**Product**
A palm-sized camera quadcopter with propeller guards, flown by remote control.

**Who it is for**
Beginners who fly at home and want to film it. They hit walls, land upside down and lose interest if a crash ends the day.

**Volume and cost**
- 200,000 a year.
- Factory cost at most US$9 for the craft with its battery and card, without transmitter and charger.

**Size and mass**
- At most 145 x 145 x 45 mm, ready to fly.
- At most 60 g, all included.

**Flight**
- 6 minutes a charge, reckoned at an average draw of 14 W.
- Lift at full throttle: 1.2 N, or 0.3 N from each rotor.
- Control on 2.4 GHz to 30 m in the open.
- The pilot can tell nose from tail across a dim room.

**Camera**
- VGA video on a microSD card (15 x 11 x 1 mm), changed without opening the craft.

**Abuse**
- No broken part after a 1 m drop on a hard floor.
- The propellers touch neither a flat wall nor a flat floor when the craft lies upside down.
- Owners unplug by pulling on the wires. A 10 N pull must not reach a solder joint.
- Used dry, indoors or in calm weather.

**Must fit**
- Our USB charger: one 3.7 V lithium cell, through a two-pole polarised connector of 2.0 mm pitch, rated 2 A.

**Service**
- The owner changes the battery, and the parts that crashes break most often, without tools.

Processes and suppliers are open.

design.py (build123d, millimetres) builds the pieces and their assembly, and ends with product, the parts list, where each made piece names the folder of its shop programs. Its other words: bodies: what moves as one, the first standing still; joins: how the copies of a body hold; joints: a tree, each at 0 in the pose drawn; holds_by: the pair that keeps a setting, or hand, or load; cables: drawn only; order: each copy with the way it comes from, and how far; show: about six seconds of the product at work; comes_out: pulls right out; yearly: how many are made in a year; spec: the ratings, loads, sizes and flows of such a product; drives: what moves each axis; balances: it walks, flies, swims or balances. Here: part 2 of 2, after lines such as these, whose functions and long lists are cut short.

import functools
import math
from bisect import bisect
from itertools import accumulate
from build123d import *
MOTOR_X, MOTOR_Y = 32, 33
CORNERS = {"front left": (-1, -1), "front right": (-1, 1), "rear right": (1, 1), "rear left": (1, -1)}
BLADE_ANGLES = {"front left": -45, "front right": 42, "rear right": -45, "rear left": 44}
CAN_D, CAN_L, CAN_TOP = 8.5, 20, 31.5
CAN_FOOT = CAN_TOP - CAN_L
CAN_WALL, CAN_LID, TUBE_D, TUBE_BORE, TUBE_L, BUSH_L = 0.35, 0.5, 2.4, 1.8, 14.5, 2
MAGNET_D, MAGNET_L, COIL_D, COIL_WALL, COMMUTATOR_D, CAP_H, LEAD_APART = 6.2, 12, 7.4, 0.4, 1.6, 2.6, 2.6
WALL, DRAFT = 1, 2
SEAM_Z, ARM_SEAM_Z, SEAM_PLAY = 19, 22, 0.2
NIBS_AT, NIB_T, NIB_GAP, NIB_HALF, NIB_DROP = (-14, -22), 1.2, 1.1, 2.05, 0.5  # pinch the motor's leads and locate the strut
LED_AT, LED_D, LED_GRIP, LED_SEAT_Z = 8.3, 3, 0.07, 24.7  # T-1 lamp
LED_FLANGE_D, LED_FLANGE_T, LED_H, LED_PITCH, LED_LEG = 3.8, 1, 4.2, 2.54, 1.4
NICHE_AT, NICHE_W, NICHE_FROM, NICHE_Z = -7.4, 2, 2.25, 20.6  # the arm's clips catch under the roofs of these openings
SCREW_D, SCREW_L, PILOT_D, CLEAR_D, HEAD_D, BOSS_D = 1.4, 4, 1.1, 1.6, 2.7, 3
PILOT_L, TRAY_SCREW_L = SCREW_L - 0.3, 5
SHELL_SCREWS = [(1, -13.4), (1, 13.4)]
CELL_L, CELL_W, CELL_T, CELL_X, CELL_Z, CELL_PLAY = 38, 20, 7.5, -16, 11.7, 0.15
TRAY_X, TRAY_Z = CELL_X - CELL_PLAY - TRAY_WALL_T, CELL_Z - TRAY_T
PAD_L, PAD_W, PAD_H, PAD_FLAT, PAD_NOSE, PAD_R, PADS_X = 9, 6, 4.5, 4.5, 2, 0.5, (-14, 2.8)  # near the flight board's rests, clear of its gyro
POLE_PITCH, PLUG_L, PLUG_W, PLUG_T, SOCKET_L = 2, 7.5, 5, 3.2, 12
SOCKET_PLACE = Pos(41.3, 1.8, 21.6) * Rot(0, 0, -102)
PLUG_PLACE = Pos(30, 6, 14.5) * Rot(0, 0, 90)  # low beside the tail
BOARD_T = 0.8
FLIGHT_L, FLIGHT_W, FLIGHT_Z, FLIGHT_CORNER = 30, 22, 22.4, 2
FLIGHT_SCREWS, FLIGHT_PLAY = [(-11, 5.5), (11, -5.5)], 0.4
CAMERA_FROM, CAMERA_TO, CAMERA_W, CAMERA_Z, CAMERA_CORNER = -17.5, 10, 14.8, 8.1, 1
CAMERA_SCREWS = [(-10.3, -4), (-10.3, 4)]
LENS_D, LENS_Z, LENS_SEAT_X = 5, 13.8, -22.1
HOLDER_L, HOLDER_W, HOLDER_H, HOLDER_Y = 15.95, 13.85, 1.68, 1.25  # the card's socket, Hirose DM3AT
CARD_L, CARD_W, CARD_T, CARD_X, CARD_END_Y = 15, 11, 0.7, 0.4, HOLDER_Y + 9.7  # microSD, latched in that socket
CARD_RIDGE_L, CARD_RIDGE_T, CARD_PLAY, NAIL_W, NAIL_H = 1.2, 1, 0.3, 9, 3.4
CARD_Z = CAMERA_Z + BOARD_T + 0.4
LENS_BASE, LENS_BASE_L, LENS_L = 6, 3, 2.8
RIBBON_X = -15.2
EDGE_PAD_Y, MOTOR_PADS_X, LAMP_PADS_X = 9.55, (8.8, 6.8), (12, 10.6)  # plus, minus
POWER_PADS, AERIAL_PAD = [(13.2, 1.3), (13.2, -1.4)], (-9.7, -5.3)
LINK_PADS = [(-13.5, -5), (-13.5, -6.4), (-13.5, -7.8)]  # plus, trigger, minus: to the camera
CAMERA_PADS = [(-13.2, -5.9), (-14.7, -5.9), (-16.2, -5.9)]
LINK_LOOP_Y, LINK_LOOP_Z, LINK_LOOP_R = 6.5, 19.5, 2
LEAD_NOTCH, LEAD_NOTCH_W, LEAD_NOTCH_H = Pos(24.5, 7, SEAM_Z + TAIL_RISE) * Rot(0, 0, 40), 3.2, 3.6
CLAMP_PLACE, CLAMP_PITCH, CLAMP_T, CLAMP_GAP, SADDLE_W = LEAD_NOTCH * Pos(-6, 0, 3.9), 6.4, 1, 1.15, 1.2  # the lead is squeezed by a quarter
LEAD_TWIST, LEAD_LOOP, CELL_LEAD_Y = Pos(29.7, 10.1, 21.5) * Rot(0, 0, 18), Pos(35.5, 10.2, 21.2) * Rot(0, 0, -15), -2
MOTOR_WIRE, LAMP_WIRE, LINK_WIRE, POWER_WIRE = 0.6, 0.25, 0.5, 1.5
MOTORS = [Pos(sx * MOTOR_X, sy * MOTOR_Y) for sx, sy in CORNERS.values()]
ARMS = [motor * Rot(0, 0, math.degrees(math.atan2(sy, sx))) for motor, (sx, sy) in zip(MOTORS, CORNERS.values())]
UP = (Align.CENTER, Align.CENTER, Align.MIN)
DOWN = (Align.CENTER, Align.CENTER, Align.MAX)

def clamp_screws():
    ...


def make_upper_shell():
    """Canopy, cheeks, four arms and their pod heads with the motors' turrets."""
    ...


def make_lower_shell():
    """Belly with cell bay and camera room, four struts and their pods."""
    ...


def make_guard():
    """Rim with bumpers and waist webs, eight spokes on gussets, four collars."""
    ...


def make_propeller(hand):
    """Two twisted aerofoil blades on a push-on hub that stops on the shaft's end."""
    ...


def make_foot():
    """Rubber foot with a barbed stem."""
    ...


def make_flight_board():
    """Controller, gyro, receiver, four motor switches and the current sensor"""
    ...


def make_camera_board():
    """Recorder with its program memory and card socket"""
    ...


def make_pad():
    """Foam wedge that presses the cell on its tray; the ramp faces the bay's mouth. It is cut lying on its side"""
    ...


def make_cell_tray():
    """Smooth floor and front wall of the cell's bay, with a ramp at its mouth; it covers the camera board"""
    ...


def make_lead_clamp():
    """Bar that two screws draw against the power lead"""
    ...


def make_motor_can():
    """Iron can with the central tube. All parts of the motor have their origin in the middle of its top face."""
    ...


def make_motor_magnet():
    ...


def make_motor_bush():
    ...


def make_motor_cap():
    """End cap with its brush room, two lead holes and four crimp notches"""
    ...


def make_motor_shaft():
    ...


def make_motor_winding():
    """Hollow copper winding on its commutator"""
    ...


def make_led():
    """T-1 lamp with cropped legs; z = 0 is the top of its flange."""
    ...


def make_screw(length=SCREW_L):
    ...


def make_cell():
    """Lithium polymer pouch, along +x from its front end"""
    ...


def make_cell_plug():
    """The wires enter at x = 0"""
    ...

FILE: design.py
def make_power_socket():
    """Shrouded socket with two pins; the wires enter at x = 0."""
    neck, along = SOCKET_L - PLUG_L + 0.5, (Align.MIN, Align.CENTER, Align.CENTER)
    with BuildPart() as socket:
        Box(neck, PLUG_W, PLUG_T, align=along)
        with Locations((neck - 0.8, 0)):
            Box(SOCKET_L - neck + 0.8, PLUG_W + 1.5, PLUG_T + 1.3, align=along)
        with Locations((neck, 0)):
            Box(PLUG_L, PLUG_W + 0.2, PLUG_T + 0.2, align=along, mode=Mode.SUBTRACT)
            with GridLocations(0, POLE_PITCH, 1, 2):
                Box(3.5, 0.5, 0.5, align=along)
        with Locations((neck + 1, 0, PLUG_T / 2)):
            Box(PLUG_L, 1.2, 2, align=along, mode=Mode.SUBTRACT)  # keyway
        with BuildSketch():
            Polygon((SOCKET_L - 2, -1.3), (SOCKET_L, -PLUG_W / 2), (SOCKET_L, PLUG_W / 2), (SOCKET_L - 2, 1.3), align=None)
        extrude(amount=PLUG_T, both=True, mode=Mode.SUBTRACT)
    return socket.part


def make_lens_unit():
    """Sensor in its square holder, looking along +z through the lens barrel"""
    with BuildPart() as lens:
        Box(LENS_BASE, LENS_BASE, LENS_BASE_L, align=DOWN)
        chamfer(lens.edges().filter_by(Axis.Z), 0.5)
        with BuildSketch(Plane.XZ):
            Polygon((0, 0), (LENS_D / 2, 0), (LENS_D / 2, LENS_L - 0.3), (LENS_D / 2 - 0.3, LENS_L), (1.6, LENS_L), (0.7, LENS_L - 0.7), (0, LENS_L - 0.5), align=None)
        revolve(axis=Axis.Z)
    return lens.part


def make_card_socket():
    """Push-push microSD socket, open toward +y: a push of 0.8 unlatches the card, and its spring throws it 4 out"""
    with BuildPart() as holder:
        with Locations((0, 0.15)):
            Box(HOLDER_W, HOLDER_L, HOLDER_H, align=UP)
        with Locations((CARD_X, CARD_END_Y - CARD_L / 2 - HOLDER_Y, CARD_Z - CAMERA_Z - BOARD_T)):
            Box(CARD_W, CARD_L, CARD_T - 0.03, align=UP, mode=Mode.SUBTRACT)  # its contacts press on the card
    return holder.part


def make_card():
    """microSD, along +y from its outer end"""
    with BuildPart() as card:
        with BuildSketch():
            half = CARD_W / 2
            Polygon((-half, 0), (half, 0), (half, CARD_L), (1.3 - half, CARD_L), (1.3 - half, 9.9), (-half, 8.6), align=None)
        extrude(amount=CARD_T)
        Box(CARD_W, CARD_RIDGE_L, CARD_RIDGE_T, align=(Align.CENTER, Align.MIN, Align.MIN))
    return card.part


def wire(d, colour, points, body="frame"):
    """A wire through (place, direction) pairs."""
    return {"d": d, "finish": colour + " plastic", "through": [[body, [round(v, 2) for v in at], [round(v, 2) for v in way]] for at, way in points]}


def arm_wires(sx, sy):
    """The motor's twisted leads and the lamp's two wires in one arm, from their ends to the pads under the flight board"""
    turn = lambda u, v, z: ((u - v) * math.sqrt(0.5), (u + v) * math.sqrt(0.5), z)
    on_arm = lambda at, way: (Vector(MOTOR_X, MOTOR_Y) + turn(*at), Vector(turn(*way)))
    flip = lambda points: [[(sx * p.X, sy * p.Y, p.Z) for p in pair] for pair in points]
    on_pad = lambda x, d: (Vector(x, EDGE_PAD_Y, FLIGHT_Z - d / 2), Vector(-0.5, -1, 0.2))
    wires = []
    for side, x, colour in zip((-1, 1), MOTOR_PADS_X, ("red", "blue") if sx == sy else ("white", "black")):
        r = side * MOTOR_WIRE / 2
        climb = [((0, side * LEAD_APART / 2, CAN_FOOT), (0, 0, -1)), ((-2.3, side * 0.85, CAN_FOOT - 2.3), (-1, -0.2 * side, 0)), ((-4.7, r, CAN_FOOT), (0, 0, 1)),
                 ((-5.4, r, 17.5), (-0.3, 0, 1)), ((-9.5, r, 22.4), (-1, 0, 0.4))]
        twist = [((NIBS_AT[0] - 2 * k, r * math.cos(k * math.pi / 2), 23 - 0.3 * max(k - 4, 0) + r * math.sin(k * math.pi / 2)),
                  (-4 / math.pi, -r * math.sin(k * math.pi / 2), r * math.cos(k * math.pi / 2))) for k in range(8)]
        wires.append(wire(MOTOR_WIRE, colour, flip([*(on_arm(*p) for p in climb + twist), on_pad(x, MOTOR_WIRE)])))
    for side, x, colour in zip((-1, 1), LAMP_PADS_X, ("#b5452a", "#c98a3c")):
        z, r, y = 22.6 + 0.2 * side, CAN_D / 2 + 0.5, side * 0.15
        run = [((LED_AT, side * LED_PITCH / 2, z), (-1, 0, 0)), ((r * 0.8, -r * 0.6, z), (-0.6, -0.8, 0)), ((0, -r, z), (-1, 0, 0)), ((-r * 0.8, -r * 0.6, z), (-0.6, 0.8, 0)),
               ((NICHE_AT, y - 0.4, 23.4), (-1, 0.2, 0.3)), *[((at, y, 23.9), (-1, 0, 0)) for at in NIBS_AT], ((-27.5, y - 1.3, 22.3), (-1, -0.2, -0.2))]
        wires.append(wire(LAMP_WIRE, colour, flip([*(on_arm(*p) for p in run), on_pad(x, LAMP_WIRE)])))
    return wires


def power_wires():
    """The craft's lead, which passes its clamp and leaves through the notch in the tail with half a twist, and the cell's own."""
    ahead, deck, wires = (1, 0, 0), FLIGHT_Z + BOARD_T + POWER_WIRE / 2, []
    for side, pad, colour in zip((-1, 1), POWER_PADS, ("red", "black")):
        clamp = CLAMP_PLACE * Pos(1, -side * POWER_WIRE / 2, CLAMP_GAP / 2)
        notch = LEAD_NOTCH * Pos(0, -side * POWER_WIRE / 2, LEAD_NOTCH_H - POWER_WIRE / 2 - 0.5)
        twist = LEAD_TWIST * Pos(0, 0, side * POWER_WIRE / 2)
        loop = LEAD_LOOP * Pos(0, side * POWER_WIRE / 2, side * 0.3)
        pole = side * POLE_PITCH / 2
        socket, plug = SOCKET_PLACE * Pos(0, pole), PLUG_PLACE * Pos(0, -pole)  # face to face and key up, red meets red
        run = [(place.position, place.x_axis.direction) for place in (clamp, notch * Rot(0, 15, 0), twist, loop, socket)]
        wires.append(wire(POWER_WIRE, colour, [((*pad, deck), ahead), *run]))
        cell_end = (CELL_X + CELL_L, CELL_LEAD_Y - pole, CELL_Z + CELL_T / 2)
        wires.append(wire(POWER_WIRE, colour, [(cell_end, ahead), (plug.position, plug.x_axis.direction)], "cell"))
    return wires


def camera_wires():
    """Supply and trigger, with a loop in the nose that lets the shells part; the lens's ribbon; the aerial"""
    deck, wires = CAMERA_Z + BOARD_T, []
    for k, (start, end, colour) in enumerate(zip(LINK_PADS, CAMERA_PADS, ("red", "yellow", "black"))):
        x, bend = TRAY_X - 0.4 - 0.55 * k, LINK_LOOP_Y - LINK_LOOP_R
        over, back = LINK_LOOP_Z + LINK_LOOP_R, LINK_LOOP_Z - LINK_LOOP_R
        loop = [((x, -1.5, over), (0, 1, 0)), ((x, bend, over), (0, 1, 0)), ((x, LINK_LOOP_Y, LINK_LOOP_Z), (0, 0, -1)), ((x, bend, back), (0, -1, 0)), ((x, 0.7 - bend, back), (0, -1, 0))]
        wires.append(wire(LINK_WIRE, colour, [((*start, FLIGHT_Z - LINK_WIRE / 2), (-1, 0, 0)), *loop, ((x, end[1] - 0.6, TRAY_Z + 0.3), (0, 0, -1)),
                                               ((x + 1.5, end[1] + 0.6 * k - 1.2, deck + 1.1 - 0.4 * k), (1, 0, -0.1)), ((*end, deck + LINK_WIRE / 2), (1, 0, -0.2))]))
    back = LENS_SEAT_X + LENS_BASE_L
    wires.append(wire(0.15, "#d98a1e", [((back, 0, LENS_Z + 2.5), (1, 0, 0)), ((back + 1.4, 0, LENS_Z + 1), (0, 0, -1)), ((back + 0.6, 0, deck + 2), (-0.3, 0, -1)),
                                         ((back + 1.6, 0, deck + 0.5), (1, 0, 0)), ((RIBBON_X, 0, deck + 0.4), (1, 0, 0))]))
    wires.append(wire(LINK_WIRE, "grey", [((*AERIAL_PAD, FLIGHT_Z + BOARD_T), (0, 0, 1)), ((-11.8, -4.3, 25.5), (-1, 0.3, 0)), ((-20, -1, 22.5), (-0.2, 1, -0.1)),
                                           ((-13, 2.5, 25.3), (1, 0, 0.3)), ((-6, 2.5, 27), (1, 0, 0.2))]))
    return wires


if __name__ == "__main__":
    clockwise, anticlockwise = make_propeller(-1), make_propeller(1)
    can, magnet, bush, cap = make_motor_can(), make_motor_magnet(), make_motor_bush(), make_motor_cap()
    shaft, winding, foot, led = make_motor_shaft(), make_motor_winding(), make_foot(), make_led()
    screw, long_screw, pad = make_screw(), make_screw(TRAY_SCREW_L), make_pad()
    hubs = [place * Rot(0, 0, angle) for place, angle in zip(MOTORS, BLADE_ANGLES.values())]
    cans = [place * Pos(0, 0, CAN_TOP) for place in ARMS]
    lamps = [place * Pos(LED_AT, 0, LED_SEAT_Z) for place in ARMS]
    assembly = Compound(children=[
        Pos() * make_upper_shell(),  # Upper shell-1
        Pos() * make_lower_shell(),  # Lower shell-1
        Pos() * make_guard(),  # Guard-1
        hubs[0] * clockwise,  # Orange propeller CW-1
        hubs[1] * anticlockwise,  # Orange propeller CCW-1
        hubs[2] * clockwise,  # Black propeller CW-1
        hubs[3] * anticlockwise,  # Black propeller CCW-1
        *[place * can for place in cans],  # Motor can
        *[place * magnet for place in cans],  # Motor magnet
        *[place * Pos(0, 0, z) * bush for place in cans for z in (0, BUSH_L - TUBE_L)],  # Motor bush
        *[place * cap for place in cans],  # Motor end cap
        *[place * shaft for place in cans],  # Motor shaft
        *[place * winding for place in cans],  # Motor winding
        *[place * foot for place in MOTORS],  # Foot
        *[place * led for place in lamps[:2]],  # Front LED
        *[place * led for place in lamps[2:]],  # Rear LED
        Pos(0, 0, FLIGHT_Z) * make_flight_board(),  # Flight board-1
        *[Pos(x, PAD_W / 2, FLIGHT_Z) * Rot(90, 0, 0) * pad for x in PADS_X],  # Foam pad
        CLAMP_PLACE * Pos(0, 0, -CLAMP_T) * make_lead_clamp(),  # Lead clamp-1
        Pos(0, 0, CAMERA_Z) * make_camera_board(),  # Camera board-1
        Pos(0, HOLDER_Y, CAMERA_Z + BOARD_T) * make_card_socket(),  # Card socket-1
        Pos() * make_cell_tray(),  # Cell tray-1
        Pos(CARD_X, CARD_END_Y, CARD_Z) * Rot(0, 0, 180) * make_card(),  # Memory card-1
        Pos(LENS_SEAT_X, 0, LENS_Z) * Rot(0, -90, 0) * make_lens_unit(),  # Lens unit-1
        Pos(CELL_X, 0, CELL_Z) * make_cell(),  # Cell-1
        PLUG_PLACE * make_cell_plug(),  # Cell plug-1
        SOCKET_PLACE * make_power_socket(),  # Power socket-1
        *[Pos(*at, FLIGHT_Z) * Rot(180, 0, 0) * screw for at in FLIGHT_SCREWS],  # Board screw
        *[Pos(*at, SEAM_Z - WALL) * Rot(180, 0, 0) * screw for at in SHELL_SCREWS],  # Shell screw
        *[place * Pos(0, 0, -CLAMP_T) * Rot(180, 0, 0) * screw for place in clamp_screws()],  # Clamp screw
        *[Pos(*at, CAMERA_Z + BOARD_T + WALL) * long_screw for at in CAMERA_SCREWS],  # Camera screw
    ])

MOTOR = "coreless DC motor 8520, 3.7 V 1.8 A, 30000 rpm under load, 1 mm shaft, with leads"
RED = "#b3101f metallic paint"
ORANGE = "#ff7a14 plastic"
FOUR, ABOVE, BELOW = (1, 2, 3, 4), [0, 0, 1], [0, 0, -1]
# Each diagonal has one hand, so that the rotors' torques cancel.
PROPELLERS = ["Orange propeller CW-1", "Orange propeller CCW-1", "Black propeller CW-1", "Black propeller CCW-1"]
LAMPS = ["Front LED-1", "Front LED-2", "Rear LED-1", "Rear LED-2"]
motor_parts = lambda k: [f"Motor {part}-{k}" for part in ("can", "magnet", "end cap", "shaft", "winding")] + [f"Motor bush-{2 * k - n}" for n in (1, 0)]
spin = lambda *turns: {name: -sx * sy * 360 * n for (name, (sx, sy)), n in zip(CORNERS.items(), turns)}

product = {
    "name": "Mini camera quadcopter with propeller guard",
    "yearly": 200000,
    "pieces": {
        "Upper shell": {"folder": "upper_shell", "material": "ABS", "finish": RED},
        "Lower shell": {"folder": "lower_shell", "material": "ABS", "finish": RED},
        "Guard": {"folder": "guard", "material": "PA6", "finish": "black plastic"},
        "Orange propeller CW": {"folder": "propeller_cw", "material": "PP", "finish": ORANGE},
        "Orange propeller CCW": {"folder": "propeller_ccw", "material": "PP", "finish": ORANGE},
        "Black propeller CW": {"folder": "propeller_cw", "material": "PP", "finish": "black plastic"},
        "Black propeller CCW": {"folder": "propeller_ccw", "material": "PP", "finish": "black plastic"},
        "Foot": {"folder": "foot", "material": "TPE", "finish": "black rubber"},
        "Foam pad": {"folder": "foam_pad", "material": "foam", "finish": "black foam"},
        "Cell tray": {"folder": "cell_tray", "material": "ABS", "finish": "black plastic"},
        "Lead clamp": {"folder": "lead_clamp", "material": "ABS", "finish": "black plastic"},
        "Flight board": {"folder": "flight_board", "material": "FR4", "finish": "green plastic"},
        "Camera board": {"folder": "camera_board", "material": "FR4", "finish": "green plastic"},
        "Motor can": {"bought": MOTOR, "material": "steel", "finish": "nickel", "grams": 1.8},
        "Motor magnet": {"bought": MOTOR, "material": "neodymium iron boron", "finish": "nickel", "grams": 2.2},
        "Motor bush": {"bought": MOTOR, "material": "sintered bronze", "finish": "bronze", "grams": 0.03},
        "Motor end cap": {"bought": MOTOR, "material": "PBT-GF30", "finish": "white plastic", "grams": 0.15},
        "Motor shaft": {"bought": MOTOR, "material": "stainless steel 420", "finish": "stainless steel", "grams": 0.15},
        "Motor winding": {"bought": MOTOR, "material": "copper", "finish": "copper", "grams": 0.65},
        "Front LED": {"bought": "blue LED lamp T-1, clear, 3 V 20 mA, legs cropped", "material": "epoxy", "finish": "clear", "grams": 0.08},
        "Rear LED": {"bought": "red LED lamp T-1, clear, 2 V 20 mA, legs cropped", "material": "epoxy", "finish": "clear", "grams": 0.08},
        "Lens unit": {"bought": "0.3 megapixel camera module GC0308, 3 V, with 19-way ribbon", "material": "PC", "finish": "black plastic", "grams": 0.4},
        "Card socket": {"bought": "push-push microSD socket Hirose DM3AT-SF-PEJM5", "material": "stainless steel 304", "finish": "stainless steel", "grams": 0.3},
        "Memory card": {"bought": "microSD card 1 GB", "material": "epoxy", "finish": "black plastic", "grams": 0.25},
        "Cell": {"bought": "lithium polymer cell 752038, 3.7 V 380 mAh 25C, with protection board and lead", "material": "aluminium foil pouch", "finish": "aluminium", "grams": 10.7},
        "Cell plug": {"bought": "two-pole plug Molex 51005, 2.0 pitch, crimped", "material": "PA6", "finish": "white plastic", "grams": 0.2},
        "Power socket": {"bought": "two-pole socket Molex 51006, 2.0 pitch, crimped", "material": "PA6", "finish": "white plastic", "grams": 0.3},
        "Board screw": {"bought": f"TAPPING {SCREW_D}x{SCREW_L}"},
        "Shell screw": {"bought": f"TAPPING {SCREW_D}x{SCREW_L}"},
        "Clamp screw": {"bought": f"TAPPING {SCREW_D}x{SCREW_L}"},
        "Camera screw": {"bought": f"TAPPING {SCREW_D}x{TRAY_SCREW_L}"},
    },
    "bodies": {
        "frame": ["Upper shell-1"],
        **{name + " rotor": [f"Motor shaft-{k}", f"Motor winding-{k}", propeller] for k, name, propeller in zip(FOUR, CORNERS, PROPELLERS)},
        "cell": ["Cell-1", "Cell plug-1"],
    },
    "joins": [
        *[[f"Motor can-{k}", "Upper shell-1", "press"] for k in FOUR],
        ["Guard-1", "Upper shell-1", "snap"],
        *[[propeller, f"Motor shaft-{k}", "press"] for k, propeller in zip(FOUR, PROPELLERS)],
        *[[f"Foot-{k}", "Lower shell-1", "snap"] for k in FOUR],
        *[[lamp, "Upper shell-1", "press"] for lamp in LAMPS],
        ["Lower shell-1", "Upper shell-1", "snap"],
        ["Lens unit-1", "Lower shell-1", "glue"],
        *[[f"Foam pad-{k}", "Flight board-1", "glue"] for k in (1, 2)],
        ["Card socket-1", "Camera board-1", "solder"],
        ["Memory card-1", "Card socket-1", "press"],
    ],
    "joints": [
        *[{"name": name, "type": "hinge", "on": "frame", "moves": name + " rotor", "at": [sx * MOTOR_X, sy * MOTOR_Y, CAN_TOP], "axis": ABOVE} for name, (sx, sy) in CORNERS.items()],
        {"name": "cell", "type": "slide", "on": "frame", "moves": "cell", "at": [0, 0, CELL_Z + CELL_T / 2], "axis": [1, 0, 0], "range": [0, CELL_L], "comes_out": True, "holds_by": ["Foam pad-1", "Cell-1"]},
    ],
    # Direct drive. A rotor lifts 13 g in hover on 0.6 mN m, and about 35 g on the 1.6 mN m of full throttle.
    "drives": [{"joint": name, "by": [f"Motor can-{k}", f"Motor shaft-{k}"], "rated": 0.0008, "peak": 0.0016, "speed": 30000 * 6, "brake": False} for k, name in zip(FOUR, CORNERS)],
    "balances": True,
    # VBAT, 3.7 V, 3 A in hover and 7.5 A for seconds: from the cell, whose protection board is the fuse, through plug and socket, which are
    #   the only switch and stand parted, and two clamped 24 AWG silicone wires to J1 of the flight board, and on through the shunt R17.
    # Motors, 0.7 A each in hover and 1.8 A at full throttle: VBAT and a low-side MOSFET (Q1 to Q4, 5.7 A, 30 A in a pulse) with its freewheel diode,
    #   by the twisted leads on M1 to M4. A blocked one (0.5 ohm) would draw 6.6 A: U5 reads the shunt, and U1 cuts all four within 20 ms
    #   when the current is 2 A over what their duties ask.
    # Lamps, 14 mA each and 20 on a full cell: VBAT through a resistor, switched by Q5, by two enamelled wires on D5 to D8; the eyes D9 and D10 are on the board.
    # 3.0 V, 40 mA: regulator U4 feeds controller U1, gyro and accelerometer U2 and receiver U3 with its wire aerial.
    # Camera, 120 mA: VBAT, ground and trigger from J2 to J3 of the camera board, whose own 3.0 V feeds recorder, program memory, card and, by the ribbon, the lens unit.
    # There are no brakes, encoders or stop button: U1 cuts the motors on low throttle, lost signal, a low cell or a blocked rotor.
    "cables": [*(w for corner in CORNERS.values() for w in arm_wires(*corner)), *power_wires(), *camera_wires()],
    "order": [
        {"put": ["Upper shell-1"]},
        {"put": LAMPS, "from": BELOW, "travel": 10},
        *[{"put": motor_parts(k), "from": BELOW, "travel": 25} for k in FOUR],
        {"put": ["Flight board-1", "Power socket-1"], "from": BELOW, "travel": 15},
        {"put": ["Board screw-1", "Board screw-2"], "from": BELOW, "travel": 12},
        # The arms' wires are soldered to the board's lands and pressed between the nibs, the lamps' first.
        {"put": ["Lead clamp-1"], "from": BELOW, "travel": 12},
        {"put": ["Clamp screw-1", "Clamp screw-2"], "from": BELOW, "travel": 12},
        {"put": ["Foam pad-1", "Foam pad-2"], "from": BELOW, "travel": 12},
        {"group": "belly", "steps": [
            {"put": ["Lower shell-1"]},
            {"group": "recorder", "steps": [{"put": ["Camera board-1"]}, {"put": ["Card socket-1"], "from": ABOVE, "travel": 5}]},
            # The ribbon is plugged in and the three wires soldered on at the bench; board and lens then go down together.
            {"put": ["@recorder", "Lens unit-1"], "from": ABOVE, "travel": 20},
            {"put": ["Cell tray-1"], "from": ABOVE, "travel": 20},
            {"put": ["Camera screw-1", "Camera screw-2"], "from": ABOVE, "travel": 20},
        ]},
        {"put": ["@belly"], "from": BELOW, "travel": 25},
        {"put": ["Shell screw-1", "Shell screw-2"], "from": BELOW, "travel": 20},
        {"put": [f"Foot-{k}" for k in FOUR], "from": BELOW, "travel": 6},
        {"put": ["Guard-1"], "from": ABOVE, "travel": 15},
        {"put": PROPELLERS, "from": ABOVE, "travel": 10},
        {"put": ["Memory card-1"], "from": [0, 1, 0], "travel": CARD_L + 3},
        {"put": ["Cell-1", "Cell plug-1"], "from": [1, 0, 0], "travel": CELL_L + 15},
    ],
    "show": [{"light": True, "seconds": 0.5}, {"move": spin(1, 1, 1, 1), "seconds": 1.2}, {"move": spin(5, 5, 5, 5), "seconds": 1.5, "steady": True},
             {"move": spin(8, 8, 10, 10), "seconds": 1.5, "steady": True}, {"move": spin(13, 11, 15, 13), "seconds": 1.5, "steady": True}],
    "spec": {"size": [130, 130, 38], "grams": 53, "volts": 3.7, "watts": 14, "run_hours": 0.1,
             "loads": [{"on": propeller, "newtons": 0.3, "way": ABOVE} for propeller in PROPELLERS]},
}
